Subject: Air cylinder for our pick-and-lift stations

Hello,

We supply packing-machine builders and need a slim, round, double-acting air cylinder. It pushes guided loads upward and brings them back, 200 mm (+1.4/0) each way. We expect to take 20,000 a year and want to pay no more than €12 each.

At 5 bar it should lift 8 kg at up to 250 mm/s, 2 kg at 500 mm/s and 0.8 kg at 750 mm/s, and stop at both ends without outside shock absorbers. Our slides take the side loads. The air is 0.5 to 10 bar, filtered to 5 microns and never oiled. An unloaded cylinder must start at 0.5 bar, and each one must pass a 15 bar proof test.

Retracted, it may be 350 mm long overall. Without fittings it must pass through a 35 mm round opening, and it should weigh under 350 g.

The front goes through a 4 mm plate with a 20.2 mm hole and is held by an M20 x 1.5 nut, which you supply. Some customers also steady the rear in an M20 x 1.5 tapped bracket. The load screws onto an M8 x 1.25 male thread and needs 12 mm of it beyond a lock nut. Our fittings are R 1/8, on 6 mm hose with a 4 mm bore. End positions are read by magnetic switches, strapped round a body of 20 to 25 mm.

The machines stand indoors, are often damp and get wiped down. Rod seals wear first, so our fitters must be able to change one with the cylinder still bolted to its plate. The rest need not be repairable. Cylinders should arrive with clean ports and an undamaged rod thread.

Regards,
Purchasing, motion components

The designer's answer:

**Bore and rod from the 8 kg lift**

The load and about 0.12 kg of rod and piston weigh 8.12 x 9.81 = 80 N. For a steady speed under throttled exhaust, I want this to be about half the theoretical thrust. At 5 bar a 16 mm bore gives 0.5 x 201 = 101 N, so the load would take 79% of it. A 20 mm bore gives 157 N, and the load takes 51%. A 25 mm bore gives 245 N, but uses more air and more metal than the job needs. I choose 20 mm.

The rod is 8 mm, so the M8 load thread is cut on its full diameter. A 10 mm rod would cut the return area from 264 to 236 mm² and add moving mass. The 8 mm rod returns with 132 N at 5 bar. At 10 bar it carries 314 N. As a post clamped in the bush and free at its tip, 237 mm from the bush's middle, it would buckle at about 1.8 kN (π²EI/4L²).

**Stopping without shock absorbers**

The three duties bring nearly the same energy to the end of the stroke, moving parts included: 8.12 kg at 250 mm/s is 0.25 J, 2.12 kg at 500 mm/s is 0.27 J, and 0.92 kg at 750 mm/s is 0.26 J. Air cushions would handle more, but each end then needs a spear, a seal and a needle screw. At 0.27 J and €12, a moulded urethane ring in each cover is the better choice.

Each ring stands 1.25 mm proud. I estimate that the blow, with 10 bar behind the piston, presses it in by about 1 mm. The mean force is then 0.27 J / 1 mm + 314 N = 584 N, and the peak about twice that, 1.2 kN. If the rod's 4.6 mm neck at the piston carried all of it, the stress would be 1,200 / 16.6 = 72 MPa. The neck has 0.5 mm corner radii because every front-end blow pulls on it.

**A body closed for good**

Only the rod seal must be replaceable, so the body may be permanent. Tie rods would add four rods and their nuts, and would stand in the way of the switch straps. Screwed covers need a thicker tube: a 1 mm pitch thread is more than 0.5 mm deep, which is most of the 0.65 mm wall I have in mind. I roll the tube's ends into grooves in the covers instead.

At 15 bar each joint holds 1.5 x 314 = 471 N, but the hardest pull comes when the piston strikes the rear bumper, again about 1.2 kN. The groove is 0.6 mm deep and offers about 37 mm² of projected area, so it bears 1,200 / 37 = 32 MPa. The price is that a worn piston seal means a new cylinder.

The tube is stainless 304, 21.3 mm outside. Carbon steel would shield the piston magnet from the switches. Aluminium would need an anodised bore, and that layer cracks where the tube is rolled. Precision-drawn tube is used with its H9 bore as sold, which saves honing. Its hoop stress at proof pressure is 1.5 x 20 / (2 x 0.65) = 23 MPa.

**Changing a rod seal round the rod**

A seal in a closed groove would have to be folded in with the rod out, and the rod cannot come out. The nose therefore has a straight 10.5 mm bore, open to the front. The seal slides in over the rod, followed by a stamped retainer and a flat-wire retaining ring. At 10 bar the air pushes them out with only 1.0 x 37 = 37 N. The gland lies in front of the mounting nut's seat, so the nut stays tight while the fitter works.

The rod's spanner flats run out in 30 degree ramps, so that the seal can pass them on a thin sleeve. With the rod retracted, the ramps end 1.2 mm in front of the dust lip.

**Guiding the rod and piston**

An oil-filled bronze bush, 8 mm long, guides the rod in the nose. A split acetal ring guides the piston and sits at its rear, to make the span as long as it can be. At full stroke the span is still only 38 mm, against a 237 mm overhang: each newton of side force at the tip puts 6 N on the acetal ring. The load must be guided, as the brief promises.

**Starting at half a bar**

The piston seal is a crowned ring with 0.2 mm of squeeze. I estimate 33 N on the bore and, at a friction of 0.2, 7 N of drag. The return stroke has 0.05 x 264 = 13 N at 0.5 bar, and the rod seal takes 2 N of the rest.

This works only if air reaches most of the piston. Lying on a plain rear bumper, the piston would offer the air just the hole's 8.6 mm mouth, or 3 N. Four notches across each bumper let the air out to the rim. If the front bumper still seals wherever it touches, 210 mm² is left open, or 10.5 N. That sets the squeeze: with 0.3 mm the piston seal would drag 10 N, and with the rod seal's 2 N the cylinder would need 0.57 bar.

**Air paths**

The hose has a bore of 12.6 mm². The rear port meets a 4 mm drilling of the same area. The front port opens into a 9.2 mm hole round the rod, which leaves about 17 mm². At 750 mm/s the air in the rear drilling moves at 314 x 0.75 / 12.6 = 19 m/s, so the passages don't hold the speed back. Valve, throttles, hoses and switches belong to the machine.

**How the pieces are made**

- **Covers:** turned from 6061-T6 bar, milled with four flats and anodised. Castings would still need every thread and sealing face machined. The front cover's gland and spigot are cut in one chucking, to keep bush and tube in line.
- **Rod:** C45, turned at both ends, milled, ground to 7.92 mm and hard chromed to about 7.96 mm.
- **Piston:** turned from 6061-T6, with three grooves.
- **Nuts:** cold formed and nickel plated. At this volume that beats turning hexagon bar.
- **Bumpers, wear ring, port plugs and thread cap:** injection moulded.
- **Bought:** bush, seals, O-rings, magnet and retaining ring.

**Order of assembly**

The bush goes into the front cover from the nose. Bumpers button into both covers, and O-rings go onto the spigots. The piston is screwed to the rod with locking compound, which also seals the thread, and takes its seal, magnet and wear ring. The rod passes through the still empty gland; then come the tube and the rear cover.

With the ports in line, both tube ends are rolled. The rod seal, retainer and ring go in last, followed by nuts, label, plugs and cap. Bore, rod and seals are greased for life, since the air brings no oil.

**Check against the brief**

- **Stroke 200 +1.4/0:** not yet shown. It is 200.5 mm with the bumpers unpressed, which leaves 0.5 mm below and 0.9 mm above. The length tolerances of tube, covers, piston and bumpers are still to be added up; how far the bumpers give under a steady 10 bar is to be tested, and comes out of the 0.9 mm.
- **8 kg at 5 bar:** met on thrust, at 51% of 157 N.
- **Speeds and stops:** to be tested, with bumper life and the rod neck. The energy is at most 0.27 J.
- **Start at 0.5 bar:** to be tested. The estimate is about 0.34 bar inward with air on the whole piston, and up to 0.43 bar from rest if the front bumper seals wherever it touches: 7 N for the piston seal and 2 N for the rod seal, on the 210 mm² left open. A squeeze of only 0.2 mm leaves less for wear, so leakage at low pressure has to be tested too.
- **Working pressure and 15 bar proof:** the tube's 23 MPa at proof is far below the yield of 304, about 205 MPa. The rolled joints are to be tested, under repeated 1.2 kN blows as well as pressure, and each cylinder still needs its proof test before the plugs go in.
- **Length 350 mm:** met, 314 mm, or 316 mm with the cap.
- **35 mm opening:** met, 29.7 mm over the nut's corners.
- **Mass 350 g:** met, about 0.3 kg.
- **Plate, bracket and fittings:** met, with M20 x 1.5 at both ends and Rp 1/8 ports. The rear thread stops 2.5 mm short of its shoulder, so a bracket that is to seat there needs a counterbore.
- **Rod thread:** met, about 14 mm beyond the lock nut.
- **Switches:** the 21.3 mm tube suits the straps; the switching points are to be tested.
- **Rod seal change on the machine:** to be tested. The layout allows it, but seal and ring sizes are still to be matched to makers' lists. The ring has no lugs, so it needs a pick.
- **Unoiled air and damp:** wear and corrosion are to be tested. Phosphate alone protects poorly in the damp, so the retaining ring should change to stainless spring steel first.
- **Clean delivery:** met, with two plugs and a cap.
- **€12 at 20,000 a year:** not costed; prices for the pieces and times for rolling, assembly and proof testing are needed before release. The rolled joints, the unhoned tube and the urethane stops serve it.

design.py (build123d, millimetres) builds the pieces and their assembly, and ends with product, the parts list, where each made piece names the folder of its shop programs. Its other words: bodies: what moves as one, the first standing still; joins: how the copies of a body hold; joints: a tree, each at 0 in the pose drawn; loose: taken away before the rest moves; flexible: thin and springy; stops: copies that meet at the end of a range; order: each copy with the way it comes from, and how far; show: about six seconds of the product at work; stands: false if it is held, hung or bolted down; mounted: what a wall, door or bench holds; set: formed after fitting; carries: the load of its use; yearly: how many are made in a year; spec: the ratings, loads, sizes and flows of such a product; drives: what moves each axis; tools: tool points with their payload.

FILE: design.py
"""Double-acting round air cylinder, 20 bore x 200 stroke, with bumpers and a magnetic piston."""
from math import cos, pi, radians, sin, tan

from build123d import *


BORE = 20
ROD_D = 8  # the end is M8 x 1.25 (ISO 261)
STROKE = 200
TRAVEL = STROKE + 0.5  # bumper to bumper: 200 +1.4/0 whatever the tolerances
RATED_BAR = 5
MAX_BAR = 10
EDGE = 0.3  # broken edges and small lead-ins
SEAL_LEAD_L = 0.6  # lead-in that a seal passes
SEAL_LEAD = 0.15
DRILL_POINT = 118

# Covers
COVER_D = 28
COVER_AF = 24
COVER_L = 15
COVER_CHAMFER = 0.5
TUBE_SEAT_D = 22  # the raised ring that the tube butts on, with a 45 degree flank
TUBE_SEAT_L = 0.5  # within the cover's length
NOSE_D = 20  # M20 x 1.5 (ISO 261), nose and rear boss; the plain root locates in the plate
NOSE_PITCH = 1.5
NOSE_L = 13
NOSE_THREAD_L = 10.5
NOSE_CHAMFER = 1
COLLAR_L = 1  # the plain root on the nose
NOSE_RELIEF_D = 18  # lets the nut run up to it
NOSE_RELIEF_W = 1.5
PORT_AT = 8  # from the mounting shoulder
PORT_D = 9.728
PORT_PITCH = 0.907
PORT_THREAD_L = 7.5  # full thread; an R 1/8 fitting enters 7.4 at most and stays 0.6 off the rod
PORT_TAP_L = PORT_THREAD_L + 3.5  # room for the tap's lead of 3 pitches
PORT_DRILL = 8.6
PORT_SINK_D = 10.4
SPIGOT_L = 7
SPIGOT_D = BORE - 0.06
O_RING_ID = 17.5
O_RING_CORD = 1.5
O_GROOVE_AT = 4  # from the tube's end
O_GROOVE_W = 2
O_GROOVE_D = 17.6  # 20% squeeze
RECESS_D = 14  # bumper recess
RECESS_L = 2.5
UNDERCUT_D = 15  # takes the bumper's foot
UNDERCUT_W = 1.3
AIRWAY_D = 9.2  # leaves 17 mm2 round the rod
FUNNEL_D = 8  # the rear airway
FUNNEL_L = 4
THROAT_D = 4  # from there to the rear port
REAR_PORT_L = 14.5
COVER_END = COVER_L + SPIGOT_L

# Gland, from the nose's face inward
GLAND_D = 10.5  # a straight bore, so that the seal is fitted and changed with the rod in place
GLAND_L = 6.5
RING_GROOVE_AT = 2.5  # keeps the wiper 1.2 behind the ramps of the retracted rod's flats
RING_GROOVE_W = 0.5
RING_GROOVE_D = GLAND_D + 0.6  # for a size 10.5 ring, 11.3 across when free
RING_ID = 9.6
RING_T = 0.4
RING_GAP = 3
RETAINER_D = GLAND_D - 0.15
RETAINER_ID = 9.2  # the wiper passes through it
RETAINER_T = 0.46
ROD_SEAL_L = 2.8  # without the wiper
ROD_SEAL_HEEL = 1.3
ROD_SEAL_LIP = 0.5
ROD_SEAL_SQUEEZE = 0.14  # each lip, 18% in all; the outer one starts within the mouth's lead-in
WIPER_L = 1  # the seal's outward dust lip
WIPER_ROOT_D = 8.9
WIPER_TIP_T = 0.25
WIPER_SQUEEZE = 0.12
BUSH_SEAT_D = 10
BUSH_D = BUSH_SEAT_D + 0.035  # s7 as sold, for an H7 seat
BUSH_BORE = ROD_D + 0.03  # E7 as sold; pressed in on a mandrel it closes to 8 H7
BUSH_L = 8

# Bumpers
FRONT_BUMPER_ID = 9.5
REAR_BUMPER_ID = 8
BUMPER_PROUD = 1.25  # 0.27 J at 10 bar presses 95 Shore A urethane in by about 1
BUMPER_FOOT_D = UNDERCUT_D - 0.2
BUMPER_FOOT_T = UNDERCUT_W - 0.15
BUMPER_NOTCHES = 4  # let the air reach the whole piston while it lies on the bumper
BUMPER_NOTCH_W = 1.5
BUMPER_L = RECESS_L + BUMPER_PROUD

# Piston; a groove is (start from the rod side, width, root diameter)
PISTON_D = BORE - 0.4
PISTON_L = 15
SEAL_GROOVE = (1.8, 2.5, 14)
MAGNET_GROOVE = (5.5, 4.25, 14)
WEAR_GROOVE = (10.9, 2.7, 18)
PILOT_L = 2.5  # centres the piston on the rod
PISTON_SEAL_W = 2.24
PISTON_SEAL_WAIST = 1.2
PISTON_SEAL_SQUEEZE = 0.2  # 6%, light enough for the piston to start at 0.5 bar
MAGNET_D = 19.4
MAGNET_L = 4
MAGNET_SLIT = 0.4
WEAR_RING_D = BORE - 0.15  # runs free when moulded 0.1 over, keeps the lands clear when 0.1 under
WEAR_RING_L = 2.5
WEAR_RING_GAP = 1.5

# Rod
ROD_PITCH = 1.25
ROD_GROUND_D = ROD_D - 0.08  # 0.04 of play in the fitted bushing under 20 microns of chrome
ROD_OUT = 39  # tip to mounting shoulder, retracted
ROD_END_L = 20.5
ROD_TIP_CHAMFER = 0.8
ROD_RELIEF_D = 6.2
ROD_RELIEF_W = 1.3
ROD_AF = 6
ROD_FLAT_L = 5
ROD_RAMP = 30  # degrees; the flats run out gently, since the seal passes them
STUD_D = 6  # M6 into the piston
STUD_PITCH = 1
STUD_L = 12
STUD_CHAMFER = 0.7
STUD_RELIEF_D = 4.6
STUD_RELIEF_W = 2
STUD_RELIEF_R = 0.5  # every blow on the front bumper goes through this neck

# Nuts
NUT_CHAMFER_ANGLE = 30
NUT_SINK = 1.05  # countersink, in thread diameters
MOUNT_NUT_AF = 26
MOUNT_NUT_T = 6.5
MOUNT_NUT_GAP = 0.5  # to the mounting shoulder
ROD_NUT_AF = 12
ROD_NUT_T = 5
ROD_NUT_AT = 14.7  # from the rod's tip
ROD_NUT_TURN = 18

# Shipping plugs and cap
PLUG_FLANGE_D = 12
PLUG_FLANGE_T = 1.1
PLUG_HOLE_D = 6.5
PLUG_WALL = 1
PLUG_SHANK_D = PORT_DRILL + 0.3
PLUG_SHANK_L = 5
PLUG_DRAFT = 2.5
PLUG_LIFT = 20
CAP_D = 9.5
CAP_L = 13.5  # mouth to shoulder
CAP_CONE_L = 2
CAP_TIP_D = 2
CAP_BLEND_R = 2
CAP_WALL = 1  # leaves the soft bore 0.5 tight on the thread
CAP_SEAT = 0.3  # its shoulder beyond the rod's tip

# Blank type label
LABEL_AT = 118  # its middle, from the front shoulder
LABEL_L = 35
LABEL_WRAP = 125  # degrees
LABEL_T = 0.1
LABEL_R = 1.5

# Places along the axis, from the front mounting shoulder
TUBE_L = TRAVEL + PISTON_L + 2 * (SPIGOT_L + BUMPER_PROUD)
BODY_L = TUBE_L + 2 * COVER_L
PISTON_AT = COVER_END + BUMPER_PROUD + TRAVEL
ROD_SHOULDER = ROD_OUT + PISTON_AT + PILOT_L
ROD_L = ROD_SHOULDER + STUD_L
RING_AT = RING_GROOVE_AT - NOSE_L
RETAINER_AT = RING_AT + RING_T
BUSH_AT = GLAND_L - NOSE_L
BUMPER_AT = COVER_END - RECESS_L
O_RING_AT = COVER_L + O_GROOVE_AT + O_GROOVE_W / 2
AXIS_Z = MOUNT_NUT_AF / 2
PORT_Z = AXIS_Z + COVER_AF / 2

# Tube and its rolled joints
TUBE_D = 21.3  # precision-drawn cylinder tube, its bore H9 and Ra 0.4 as sold
TUBE_WALL = (TUBE_D - BORE) / 2
TUBE_LEAD = 0.4  # a mouth of 20.8 for the fitted O-ring's 20.6
TUBE_LEAD_L = 0.7  # 30 degrees
ROLL_AT = 2.2  # the groove's middle, from the tube's end
ROLLER_R = TUBE_WALL  # 304 bends no tighter than its thickness
ROLL_EDGE_R = TUBE_WALL  # the spigot's rounded groove edges
ROLL_FLANK = 48  # degrees


def half_section(*points):
    """A face to revolve about Z, from (radius, z) corners."""
    with BuildSketch(Plane.XZ) as section:
        with BuildLine():
            Polyline(*points, close=True)
        make_face()
    return section.sketch


def ring_section(inner_d, outer_d, start, width):
    """The rectangular section of a ring or groove."""
    return half_section((inner_d / 2, start), (outer_d / 2, start), (outer_d / 2, start + width), (inner_d / 2, start + width))


def roll_points(r, z, root_r, edge_r):
    """Where the three arcs of a rolled groove meet: edge, flank, flank, edge."""
    flank = radians(ROLL_FLANK)
    half, root_half, drop = (root_r + edge_r) * sin(flank), root_r * sin(flank), edge_r * (1 - cos(flank))
    return (r, z - half), (r - drop, z - root_half), (r - drop, z + root_half), (r, z + half)


def roll_section(r, z, root_r, edge_r):
    """The section of a rolled groove in a cylinder of radius r."""
    a, b, c, d = roll_points(r, z, root_r, edge_r)
    with BuildSketch(Plane.XZ) as section:
        with BuildLine():
            RadiusArc(a, b, -edge_r)
            RadiusArc(b, c, root_r)
            RadiusArc(c, d, -edge_r)
            Line(d, a)
        make_face()
    return section.sketch


def drill_section(d, top, depth):
    """A drilled hole with its point, from z = top downward."""
    point = d / 2 / tan(radians(DRILL_POINT / 2))
    return half_section((0, top - depth - point), (d / 2, top - depth), (d / 2, top), (0, top))


def cover_blank(port_depth):
    """What both covers share: shoulder on z = 0, thread below it, spigot above, port toward +Y."""
    nose, seat, body_l = NOSE_D / 2, TUBE_SEAT_D / 2, COVER_L - TUBE_SEAT_L
    port_face = Plane((0, COVER_AF / 2, PORT_AT), x_dir=(1, 0, 0), z_dir=(0, 1, 0))
    port_axis = Axis(port_face.origin, port_face.z_dir)
    with BuildPart() as cover:
        # Body with four flats
        with BuildSketch():
            Circle(COVER_D / 2)
        extrude(amount=body_l)
        chamfer(cover.edges().filter_by(GeomType.CIRCLE), COVER_CHAMFER)
        with BuildSketch():
            Rectangle(COVER_AF, COVER_AF)
        extrude(amount=body_l, mode=Mode.INTERSECT)
        # Seat for the tube's end
        revolve(half_section((0, body_l), (seat + TUBE_SEAT_L, body_l), (seat, COVER_L), (0, COVER_L)), Axis.Z)
        # Mounting thread
        revolve(half_section((0, -NOSE_L), (nose - NOSE_CHAMFER, -NOSE_L), (nose, NOSE_CHAMFER - NOSE_L), (nose, 0), (0, 0)), Axis.Z)
        # Spigot, with grooves for the rolled tube and the O-ring
        revolve(ring_section(0, SPIGOT_D, COVER_L, SPIGOT_L), Axis.Z)
        revolve(roll_section(BORE / 2, COVER_L + ROLL_AT, ROLLER_R + TUBE_WALL, ROLL_EDGE_R), Axis.Z, mode=Mode.SUBTRACT)
        revolve(ring_section(O_GROOVE_D, BORE, COVER_L + O_GROOVE_AT, O_GROOVE_W), Axis.Z, mode=Mode.SUBTRACT)
        # Undercut recess for the bumper
        revolve(ring_section(0, RECESS_D, BUMPER_AT, RECESS_L), Axis.Z, mode=Mode.SUBTRACT)
        chamfer(cover.edges().group_by(Axis.Z)[-1], EDGE)
        revolve(ring_section(0, UNDERCUT_D, BUMPER_AT, UNDERCUT_W), Axis.Z, mode=Mode.SUBTRACT)
        # Port
        revolve(port_face * drill_section(PORT_DRILL, 0, port_depth), port_axis, mode=Mode.SUBTRACT)
        with Locations(port_face):
            CounterSinkHole(PORT_D / 2, PORT_SINK_D / 2, PORT_TAP_L, 90)
    return cover.part


def make_front_cover():
    gland = GLAND_D / 2
    blank = cover_blank(COVER_AF / 2)
    with BuildPart() as cover:
        add(blank)
        Hole(AIRWAY_D / 2)
        revolve(ring_section(NOSE_RELIEF_D, COVER_D, -COLLAR_L - NOSE_RELIEF_W, NOSE_RELIEF_W), Axis.Z, mode=Mode.SUBTRACT)
        # Bushing seat and gland, with the groove for the retaining ring
        revolve(ring_section(0, BUSH_SEAT_D, BUSH_AT, BUSH_L), Axis.Z, mode=Mode.SUBTRACT)
        revolve(half_section((0, -NOSE_L), (gland + SEAL_LEAD, -NOSE_L), (gland, SEAL_LEAD_L - NOSE_L), (gland, BUSH_AT),
                             (BUSH_SEAT_D / 2, BUSH_AT + SEAL_LEAD_L), (0, BUSH_AT + SEAL_LEAD_L)), Axis.Z, mode=Mode.SUBTRACT)
        revolve(ring_section(0, RING_GROOVE_D, RING_AT, RING_GROOVE_W), Axis.Z, mode=Mode.SUBTRACT)
    return cover.part


def make_rear_cover():
    blank = cover_blank(REAR_PORT_L)
    with BuildPart() as cover:
        add(blank)
        # Airway from the middle of the bumper to the port
        revolve(drill_section(FUNNEL_D, COVER_END, FUNNEL_L), Axis.Z, mode=Mode.SUBTRACT)
        revolve(drill_section(THROAT_D, COVER_END, COVER_END - PORT_AT), Axis.Z, mode=Mode.SUBTRACT)
    return cover.part


def tube_blank():
    """The tube before it is rolled, with a lead-in for the seals at each end."""
    inner, outer = BORE / 2, TUBE_D / 2
    with BuildPart() as tube:
        revolve(half_section((inner + TUBE_LEAD, 0), (outer, 0), (outer, TUBE_L), (inner + TUBE_LEAD, TUBE_L),
                             (inner, TUBE_L - TUBE_LEAD_L), (inner, TUBE_LEAD_L)), Axis.Z)
    return tube.part


def make_tube():
    blank = tube_blank()
    with BuildPart() as tube:
        add(blank)
        for z in (ROLL_AT, TUBE_L - ROLL_AT):
            revolve(roll_section(BORE / 2, z, ROLLER_R + TUBE_WALL, ROLL_EDGE_R), Axis.Z)
            revolve(roll_section(TUBE_D / 2, z, ROLLER_R, ROLL_EDGE_R + TUBE_WALL), Axis.Z, mode=Mode.SUBTRACT)
    return tube.part


def make_rod():
    """Tip on z = 0."""
    end, shank, stud, flat = ROD_D / 2, ROD_GROUND_D / 2, STUD_D / 2, ROD_AF / 2
    ramp_at, ramp_l = ROD_END_L + ROD_FLAT_L, (end - flat) / tan(radians(ROD_RAMP))
    with BuildPart() as rod:
        revolve(half_section((0, 0), (end - ROD_TIP_CHAMFER, 0), (end, ROD_TIP_CHAMFER), (end, ROD_END_L), (0, ROD_END_L)), Axis.Z)
        revolve(half_section((0, ROD_END_L), (shank - EDGE, ROD_END_L), (shank, ROD_END_L + SEAL_LEAD_L),
                             (shank, ROD_SHOULDER - EDGE), (shank - EDGE, ROD_SHOULDER), (0, ROD_SHOULDER)), Axis.Z)
        revolve(half_section((0, ROD_SHOULDER), (stud, ROD_SHOULDER), (stud, ROD_L - STUD_CHAMFER), (stud - STUD_CHAMFER, ROD_L), (0, ROD_L)), Axis.Z)
        # Thread reliefs
        revolve(ring_section(ROD_RELIEF_D, ROD_D, ROD_END_L - ROD_RELIEF_W, ROD_RELIEF_W), Axis.Z, mode=Mode.SUBTRACT)
        with BuildSketch(Plane.XZ):
            with Locations((STUD_RELIEF_D / 2, ROD_SHOULDER)):
                RectangleRounded(stud, STUD_RELIEF_W, STUD_RELIEF_R, align=Align.MIN)
        revolve(axis=Axis.Z, mode=Mode.SUBTRACT)
        # Spanner flats
        with BuildSketch(Plane.XZ):
            Polygon((flat, ROD_END_L), (end, ROD_END_L), (end, ramp_at + ramp_l), (flat, ramp_at), align=None)
            mirror(about=Plane.YZ)
        extrude(amount=end, both=True, mode=Mode.SUBTRACT)
    return rod.part


def make_piston():
    """Rod side on z = 0."""
    with BuildPart() as piston:
        with BuildSketch():
            Circle(PISTON_D / 2)
        extrude(amount=PISTON_L)
        chamfer(piston.edges().filter_by(GeomType.CIRCLE), EDGE)
        for start, width, root_d in (SEAL_GROOVE, MAGNET_GROOVE, WEAR_GROOVE):
            revolve(ring_section(root_d, BORE, start, width), Axis.Z, mode=Mode.SUBTRACT)
        Hole(STUD_D / 2)
        with Locations(Plane.YX):
            CounterSinkHole(ROD_D / 2, ROD_D / 2 + EDGE, PILOT_L, 90)
    return piston.part


def make_bushing():
    with BuildPart() as bushing:
        revolve(ring_section(BUSH_BORE, BUSH_D, 0, BUSH_L), Axis.Z)
        chamfer(bushing.edges().filter_by(GeomType.CIRCLE), EDGE)
    return bushing.part


def bumper_ring(inner_d):
    """Foot on z = 0; it buttons into the cover's undercut."""
    with BuildPart() as bumper:
        revolve(ring_section(inner_d, RECESS_D, 0, BUMPER_L), Axis.Z)
        revolve(ring_section(inner_d, BUMPER_FOOT_D, 0, BUMPER_FOOT_T), Axis.Z)
        rims = bumper.edges().filter_by(GeomType.CIRCLE).group_by(Axis.Z)
        chamfer([rims[0].sort_by(SortBy.RADIUS)[-1], *rims[-1]], EDGE)
        with BuildSketch(Plane.XY.offset(RECESS_L)):
            with PolarLocations(RECESS_D / 2, BUMPER_NOTCHES, start_angle=45):
                Rectangle(RECESS_D - inner_d + 1, BUMPER_NOTCH_W)
        extrude(amount=BUMPER_PROUD, mode=Mode.SUBTRACT)
    return bumper.part


def make_front_bumper():
    return bumper_ring(FRONT_BUMPER_ID)


def make_rear_bumper():
    return bumper_ring(REAR_BUMPER_ID)


def make_seal_retainer():
    with BuildPart() as retainer:
        with BuildSketch():
            Circle(RETAINER_D / 2)
            Circle(RETAINER_ID / 2, mode=Mode.SUBTRACT)
        extrude(amount=RETAINER_T)
    return retainer.part


def split_ring(inner_d, outer_d, length, gap):
    """A ring on z = 0 that is open toward +Y."""
    with BuildPart() as ring:
        with BuildSketch():
            Circle(outer_d / 2)
            Circle(inner_d / 2, mode=Mode.SUBTRACT)
            Rectangle(gap, outer_d, align=(Align.CENTER, Align.MIN), mode=Mode.SUBTRACT)
        extrude(amount=length)
    return ring.part


def make_retaining_ring():
    return split_ring(RING_ID, RING_GROOVE_D, RING_T, RING_GAP)


def make_wear_ring():
    return split_ring(WEAR_GROOVE[2], WEAR_RING_D, WEAR_RING_L, WEAR_RING_GAP)


def make_magnet():
    return split_ring(MAGNET_GROOVE[2], MAGNET_D, MAGNET_L, MAGNET_SLIT)


def make_rod_seal():
    """Seal and wiper in one, drawn free: heel on z = 0, two lips toward the pressure, the dust lip outward."""
    inner, outer, wiper = ROD_D / 2, GLAND_D / 2, ROD_GROUND_D / 2 - WIPER_SQUEEZE
    inner_lip, outer_lip = ROD_GROUND_D / 2 - ROD_SEAL_SQUEEZE, outer + ROD_SEAL_SQUEEZE
    with BuildPart() as seal:
        revolve(half_section((inner, 0), (outer, 0), (outer, ROD_SEAL_HEEL), (outer_lip, ROD_SEAL_L - EDGE), (outer_lip - ROD_SEAL_LIP, ROD_SEAL_L),
                             ((inner + outer) / 2, ROD_SEAL_HEEL), (inner_lip + ROD_SEAL_LIP, ROD_SEAL_L), (inner_lip, ROD_SEAL_L - EDGE),
                             (inner, ROD_SEAL_HEEL)), Axis.Z)
        revolve(half_section((wiper, -WIPER_L), (wiper + WIPER_TIP_T, -WIPER_L), (WIPER_ROOT_D / 2, 0), (inner, 0)), Axis.Z)
    return seal.part


def make_piston_seal():
    """Waisted ring with crowned lobes that seals both ways, drawn free about z = 0."""
    root, crest = SEAL_GROOVE[2] / 2, BORE / 2 + PISTON_SEAL_SQUEEZE
    with BuildPart() as seal:
        with BuildSketch(Plane.XZ):
            with Locations(((root + crest) / 2, 0)):
                Rectangle(crest - root - PISTON_SEAL_WAIST, PISTON_SEAL_WAIST)
                with GridLocations(crest - root - PISTON_SEAL_WAIST, 0, 2, 1):
                    Ellipse(PISTON_SEAL_WAIST / 2, PISTON_SEAL_W / 2)
        revolve(axis=Axis.Z)
    return seal.part


def make_o_ring():
    with BuildPart() as ring:
        Torus((O_RING_ID + O_RING_CORD) / 2, O_RING_CORD / 2)
    return ring.part


def nut_corner(across_flats):
    """The radius of a nut's corners, and how far its chamfer drops there."""
    corner = across_flats / 2 / cos(radians(30))
    return corner, (corner - across_flats / 2) * tan(radians(NUT_CHAMFER_ANGLE))


def hex_nut(across_flats, thickness, thread_d):
    face = across_flats / 2
    corner, drop = nut_corner(across_flats)
    with BuildPart() as nut:
        revolve(half_section((0, 0), (face - EDGE, 0), (corner - EDGE / 2, drop), (corner - EDGE / 2, thickness - drop), (face - EDGE, thickness), (0, thickness)), Axis.Z)
        with BuildSketch():
            RegularPolygon(corner, 6)
        extrude(amount=thickness, mode=Mode.INTERSECT)
        with Locations(Plane.YX, Plane.XY.offset(thickness)):
            CounterSinkHole(thread_d / 2, NUT_SINK * thread_d / 2, thickness, 90)
    return nut.part


def make_mounting_nut():
    return hex_nut(MOUNT_NUT_AF, MOUNT_NUT_T, NOSE_D)


def make_rod_nut():
    return hex_nut(ROD_NUT_AF, ROD_NUT_T, ROD_D)


def make_port_plug():
    """The flange's underside on z = 0."""
    draft, floor = PLUG_SHANK_L * tan(radians(PLUG_DRAFT)), PLUG_WALL - PLUG_SHANK_L
    hole, shank, flange = PLUG_HOLE_D / 2, PLUG_SHANK_D / 2, PLUG_FLANGE_D / 2
    with BuildPart() as plug:
        with BuildSketch(Plane.XZ) as section:
            Polygon((0, -PLUG_SHANK_L), (shank - draft, -PLUG_SHANK_L), (shank, 0), (flange, 0), (flange, PLUG_FLANGE_T),
                    (hole, PLUG_FLANGE_T), (hole - draft, floor), (0, floor), align=None)
            fillet([v for v in section.vertices() if v.X > 0], EDGE)
        revolve(axis=Axis.Z)
    return plug.part


def cap_section(inset):
    """The cap's outline, or what lies inset within it."""
    r, tip = CAP_D / 2 - inset, CAP_L + CAP_CONE_L - inset
    with BuildSketch(Plane.XZ) as section:
        Polygon((0, 0), (r, 0), (r, CAP_L - inset / 2), (CAP_TIP_D / 2 - inset / 2, tip), (0, tip), align=None)
        fillet([v for v in section.vertices() if v.X > 0 and v.Y > 0], CAP_BLEND_R - inset)
    return section.sketch


def make_thread_cap():
    """Mouth on z = 0."""
    with BuildPart() as cap:
        revolve(cap_section(0), Axis.Z)
        revolve(cap_section(CAP_WALL), Axis.Z, mode=Mode.SUBTRACT)
    return cap.part


def make_label():
    """Wrapped on the tube, its middle toward +Y."""
    with BuildPart() as label:
        revolve(Rot(Z=90 - LABEL_WRAP / 2) * ring_section(TUBE_D - 1, TUBE_D + 1, -LABEL_L / 2, LABEL_L), Axis.Z, LABEL_WRAP)
        fillet(label.edges().sort_by(SortBy.LENGTH)[:4], LABEL_R)
        revolve(ring_section(TUBE_D, TUBE_D + 2 * LABEL_T, -LABEL_L, 2 * LABEL_L), Axis.Z, mode=Mode.INTERSECT)
    return label.part


def rearward(x, turn=0):
    """On the axis at x, a piece's Z toward the rear and its Y up."""
    return Location(Plane((x, 0, AXIS_Z), x_dir=(0, 1, 0), z_dir=(1, 0, 0))) * Rot(Z=turn)


def forward(x):
    """On the axis at x, a piece's Z toward the rod's tip and its Y up."""
    return Location(Plane((x, 0, AXIS_Z), x_dir=(0, -1, 0), z_dir=(-1, 0, 0)))


def in_groove(groove, length=0):
    """Where a ring of that length starts when it lies in the middle of a piston groove."""
    return PISTON_AT + groove[0] + (groove[1] - length) / 2


def thrust(bar):
    """Newtons on the whole piston."""
    return round(bar / 10 * pi * BORE ** 2 / 4)


if __name__ == "__main__":
    o_ring, port_plug = make_o_ring(), make_port_plug()
    assembly = Compound(children=[
        rearward(0) * make_front_cover(),  # Front cover-1
        forward(BODY_L) * make_rear_cover(),  # Rear cover-1
        rearward(COVER_L) * make_tube(),  # Tube-1
        rearward(O_RING_AT) * o_ring,  # Cover O-ring-1
        forward(BODY_L - O_RING_AT) * o_ring,  # Cover O-ring-2
        rearward(BUMPER_AT) * make_front_bumper(),  # Front bumper-1
        forward(BODY_L - BUMPER_AT) * make_rear_bumper(),  # Rear bumper-1
        rearward(BUSH_AT) * make_bushing(),  # Bushing-1
        rearward(RETAINER_AT + RETAINER_T) * make_rod_seal(),  # Rod seal-1
        rearward(RETAINER_AT) * make_seal_retainer(),  # Seal retainer-1
        rearward(RING_AT, 90) * make_retaining_ring(),  # Retaining ring-1
        rearward(-ROD_OUT) * make_rod(),  # Piston rod-1
        rearward(PISTON_AT) * make_piston(),  # Piston-1
        rearward(in_groove(SEAL_GROOVE)) * make_piston_seal(),  # Piston seal-1
        rearward(in_groove(MAGNET_GROOVE, MAGNET_L), -90) * make_magnet(),  # Magnet-1
        rearward(in_groove(WEAR_GROOVE, WEAR_RING_L), 90) * make_wear_ring(),  # Wear ring-1
        forward(-MOUNT_NUT_GAP) * make_mounting_nut(),  # Mounting nut-1
        rearward(ROD_NUT_AT - ROD_OUT, ROD_NUT_TURN) * make_rod_nut(),  # Rod nut-1
        Location((PORT_AT, 0, PORT_Z)) * port_plug,  # Port plug-1
        Location((BODY_L - PORT_AT, 0, PORT_Z)) * port_plug,  # Port plug-2
        forward(CAP_L - CAP_SEAT - ROD_OUT) * make_thread_cap(),  # Thread cap-1
        rearward(LABEL_AT) * make_label(),  # Label-1
    ])

FRONT, REAR, UP = [-1, 0, 0], [1, 0, 0], [0, 0, 1]
MOUNTING_THREAD = {"male": True, "d": NOSE_D, "pitch": NOSE_PITCH, "from": [0, 0, -NOSE_L], "to": [0, 0, NOSE_THREAD_L - NOSE_L]}

product = {
    "name": "Double-acting stainless mini air cylinder, 20 x 200",
    "yearly": 20000,
    "pieces": {
        "Front cover": {"folder": "front_cover", "material": "aluminium 6061-T6", "finish": "anodised aluminium", "threads": [MOUNTING_THREAD]},
        "Rear cover": {"folder": "rear_cover", "material": "aluminium 6061-T6", "finish": "anodised aluminium", "threads": [MOUNTING_THREAD]},
        "Tube": {"folder": "tube", "material": "stainless steel 304", "finish": "polished stainless steel", "set": True},
        "Piston rod": {"folder": "rod", "material": "steel C45", "finish": "chrome",
                       "threads": [{"male": True, "d": ROD_D, "pitch": ROD_PITCH, "from": [0, 0, 0], "to": [0, 0, ROD_END_L - ROD_RELIEF_W]},
                                   {"male": True, "d": STUD_D, "pitch": STUD_PITCH, "from": [0, 0, ROD_SHOULDER + STUD_RELIEF_W], "to": [0, 0, ROD_L]}]},
        "Piston": {"folder": "piston", "material": "aluminium 6061-T6", "finish": "aluminium",
                   "threads": [{"male": False, "d": STUD_D, "pitch": STUD_PITCH, "from": [0, 0, PILOT_L], "to": [0, 0, PISTON_L]}]},
        "Front bumper": {"folder": "front_bumper", "material": "TPU", "finish": "#e0cf9a plastic"},
        "Rear bumper": {"folder": "rear_bumper", "material": "TPU", "finish": "#e0cf9a plastic"},
        "Wear ring": {"folder": "wear_ring", "material": "acetal (POM)", "finish": "white plastic", "flexible": True},
        "Seal retainer": {"folder": "seal_retainer", "material": "stainless steel 304", "finish": "stainless steel"},
        "Mounting nut": {"folder": "mounting_nut", "material": "cold-heading steel C10C", "finish": "nickel",
                         "threads": [{"male": False, "d": NOSE_D, "pitch": NOSE_PITCH, "from": [0, 0, 0], "to": [0, 0, MOUNT_NUT_T]}]},
        "Rod nut": {"folder": "rod_nut", "material": "cold-heading steel C10C", "finish": "nickel",
                    "threads": [{"male": False, "d": ROD_D, "pitch": ROD_PITCH, "from": [0, 0, 0], "to": [0, 0, ROD_NUT_T]}]},
        "Port plug": {"folder": "port_plug", "material": "LDPE", "finish": "#2f62c0 plastic"},
        "Thread cap": {"folder": "thread_cap", "material": "TPE", "finish": "#6490d0 plastic"},
        "Label": {"folder": "label", "material": "PET", "finish": "white plastic", "flexible": True},
        "Bushing": {"bought": "sintered bronze plain bush 8 x 10 x 8, sized and oil-filled", "material": "sintered bronze", "finish": "bronze"},
        "Rod seal": {"bought": "pneumatic rod seal with wiper lip 8 x 10.5 x 2.8/3.8, NBR 80", "material": "rubber NBR", "finish": "black rubber"},
        "Piston seal": {"bought": "double-acting pneumatic piston seal 20 x 14 x 2.24, crowned for low friction, NBR 70", "material": "rubber NBR", "finish": "black rubber"},
        "Cover O-ring": {"bought": f"ORING {O_RING_ID}x{O_RING_CORD}", "material": "rubber NBR"},
        "Retaining ring": {"bought": "flat-wire internal retaining ring 10.5 x 0.4, phosphated", "material": "spring steel", "finish": "blackened steel", "flexible": True},
        "Magnet": {"bought": "split ring magnet 19.4 x 14 x 4, ferrite in NBR, poled axially", "material": "rubber NBR", "finish": "#4a3f3a plastic", "grams": 2},
    },
    "bodies": {
        "barrel": ["Front cover-1", "Tube-1", "Rear cover-1"],
        "rod": ["Piston rod-1", "Piston-1", "Piston seal-1", "Magnet-1", "Wear ring-1", "Rod nut-1", "Thread cap-1"],
        "front plug": ["Port plug-1"],
        "rear plug": ["Port plug-2"],
    },
    "joins": [
        ["Tube-1", "Front cover-1", "crimp"],  # both ends are rolled once the rear cover is in
        ["Tube-1", "Rear cover-1", "crimp"],
        ["Bushing-1", "Front cover-1", "press"],
        ["Front bumper-1", "Front cover-1", "snap"],
        ["Rear bumper-1", "Rear cover-1", "snap"],
        ["Piston-1", "Piston rod-1", "glue"],  # locking compound, which also seals the thread
        ["Label-1", "Tube-1", "glue"],
        ["Thread cap-1", "Piston rod-1", "press"],  # a push fit, pulled off by hand before a load is screwed on
    ],
    "joints": [
        # Rod and piston are round, so they are free to spin as they slide.
        {"name": "stroke", "type": "turn-slide", "on": "barrel", "moves": "rod", "at": [0, 0, AXIS_Z], "axis": FRONT, "range": [0, TRAVEL]},
        {"name": "front plug", "type": "slide", "on": "barrel", "moves": "front plug", "at": [PORT_AT, 0, PORT_Z], "axis": UP, "range": [0, PLUG_LIFT], "loose": True},
        {"name": "rear plug", "type": "slide", "on": "barrel", "moves": "rear plug", "at": [BODY_L - PORT_AT, 0, PORT_Z], "axis": UP, "range": [0, PLUG_LIFT], "loose": True},
    ],
    "stops": [
        {"joint": "stroke.slide", "at": 0, "between": ["Piston-1", "Rear bumper-1"]},
        {"joint": "stroke.slide", "at": TRAVEL, "between": ["Piston-1", "Front bumper-1"]},
    ],
    # Supply: filtered air, 0.5 to 10 bar, from the host machine's 5/2 valve, which also vents it for a stop. Nothing is electric.
    # Out: rear port, throat, rear bumper, piston. In: front port, the gap round the rod, front bumper, piston.
    # The magnet works switches that the user straps to the tube. The cylinder is greased for life and needs no oil mist.
    # Top speed and full payload don't hold together: a bumper is rated 0.27 J a blow, the rod's own 0.12 kg included.
    # That allows 0.8 kg at 750 mm/s, 2 kg at 500 and 8 kg at 250, set by meter-out throttles; more needs the host's shock absorbers.
    "drives": [{"joint": "stroke.slide", "by": ["Tube-1", "Piston-1"], "rated": thrust(RATED_BAR), "peak": thrust(MAX_BAR), "speed": 750, "brake": False}],
    "tools": [{"on": "Piston rod-1", "at": [-ROD_OUT, 0, AXIS_Z], "payload_kg": 8}],  # guided, along the rod, at half the rated thrust, to 250 mm/s
    "order": [
        # The tube's bore, the rod and every seal are greased as they go in.
        {"put": ["Front cover-1"]},
        {"put": ["Bushing-1"], "from": FRONT, "travel": 25},  # on a mandrel, down to its shoulder
        {"put": ["Front bumper-1"], "from": REAR, "travel": 15},
        {"put": ["Cover O-ring-1"], "from": REAR, "travel": 15},
        {"group": "piston and rod", "steps": [
            {"put": ["Piston rod-1"]},
            {"put": ["Piston-1"], "from": REAR, "travel": 25},
            {"put": ["Piston seal-1"], "from": FRONT, "travel": ROD_L},
            {"put": ["Magnet-1"], "from": REAR, "travel": 25},
            {"put": ["Wear ring-1"], "from": REAR, "travel": 15}]},
        {"put": ["@piston and rod"], "from": REAR, "travel": 80},  # the gland is still empty; the 6g thread clears the bushing
        {"put": ["Tube-1"], "from": REAR, "travel": TUBE_L + 10},  # a split cone leads the piston seal in
        {"group": "rear end", "steps": [
            {"put": ["Rear cover-1"]},
            {"put": ["Rear bumper-1"], "from": FRONT, "travel": 15},
            {"put": ["Cover O-ring-2"], "from": FRONT, "travel": 15}]},
        {"put": ["@rear end"], "from": REAR, "travel": 20},
        # A fitting sleeve, 8 inside and 8.3 outside, covers thread and flats and ends in the gland's mouth; the seal slides off it onto the shank.
        {"put": ["Rod seal-1"], "from": FRONT, "travel": 40},
        {"put": ["Seal retainer-1"], "from": FRONT, "travel": 40},
        {"put": ["Retaining ring-1"], "from": FRONT, "travel": 40},  # closed by a taper sleeve until it springs into its groove
        # Both nuts ship finger-tight; in use they clamp the plate and lock the load.
        {"put": ["Mounting nut-1"], "from": FRONT, "travel": 50},
        {"put": ["Rod nut-1"], "from": FRONT, "travel": 30},
        {"put": ["Label-1"], "from": UP, "travel": 20},
        {"put": ["Port plug-1", "Port plug-2"], "from": UP, "travel": 15},
        {"put": ["Thread cap-1"], "from": FRONT, "travel": 25},
    ],
    "show": [
        {"move": {"front plug": PLUG_LIFT, "rear plug": PLUG_LIFT, "stroke.turn": 90}, "seconds": 1},
        {"move": {"stroke.slide": TRAVEL}, "seconds": 1.5},
        {"move": {"stroke.slide": 0}, "seconds": 1.5},
        {"move": {"stroke.slide": TRAVEL}, "seconds": 1},
        {"move": {"stroke.slide": 0}, "seconds": 1},
    ],
    "carries": [{"on": ["Piston rod-1"], "newtons": thrust(MAX_BAR), "way": REAR}],
    "stands": False,
    "mounted": ["Front cover-1"],
    "spec": {
        "grams": 300,
        "size": [316, None, None],
        "mates": [["Front cover-1", "M20x1.5"], ["Rear cover-1", "M20x1.5"], ["Piston rod-1", "M8"], ["Front cover-1", "Rp1/8"], ["Rear cover-1", "Rp1/8"]],
        "loads": [{"in": "Tube-1", "bar": MAX_BAR}, {"joint": "stroke.slide", "newtons": thrust(MAX_BAR)}],
        "flows": [{"of": "air", "bar": MAX_BAR, "in": [port, 0, PORT_Z - PORT_THREAD_L], "out": [chamber, 0, AXIS_Z + RECESS_D / 2],
                   "open": {"stroke.slide": STROKE / 2}, "bore": THROAT_D}
                  for port, chamber in ((PORT_AT, STROKE / 4), (BODY_L - PORT_AT, BODY_L - STROKE / 4))],
    },
}
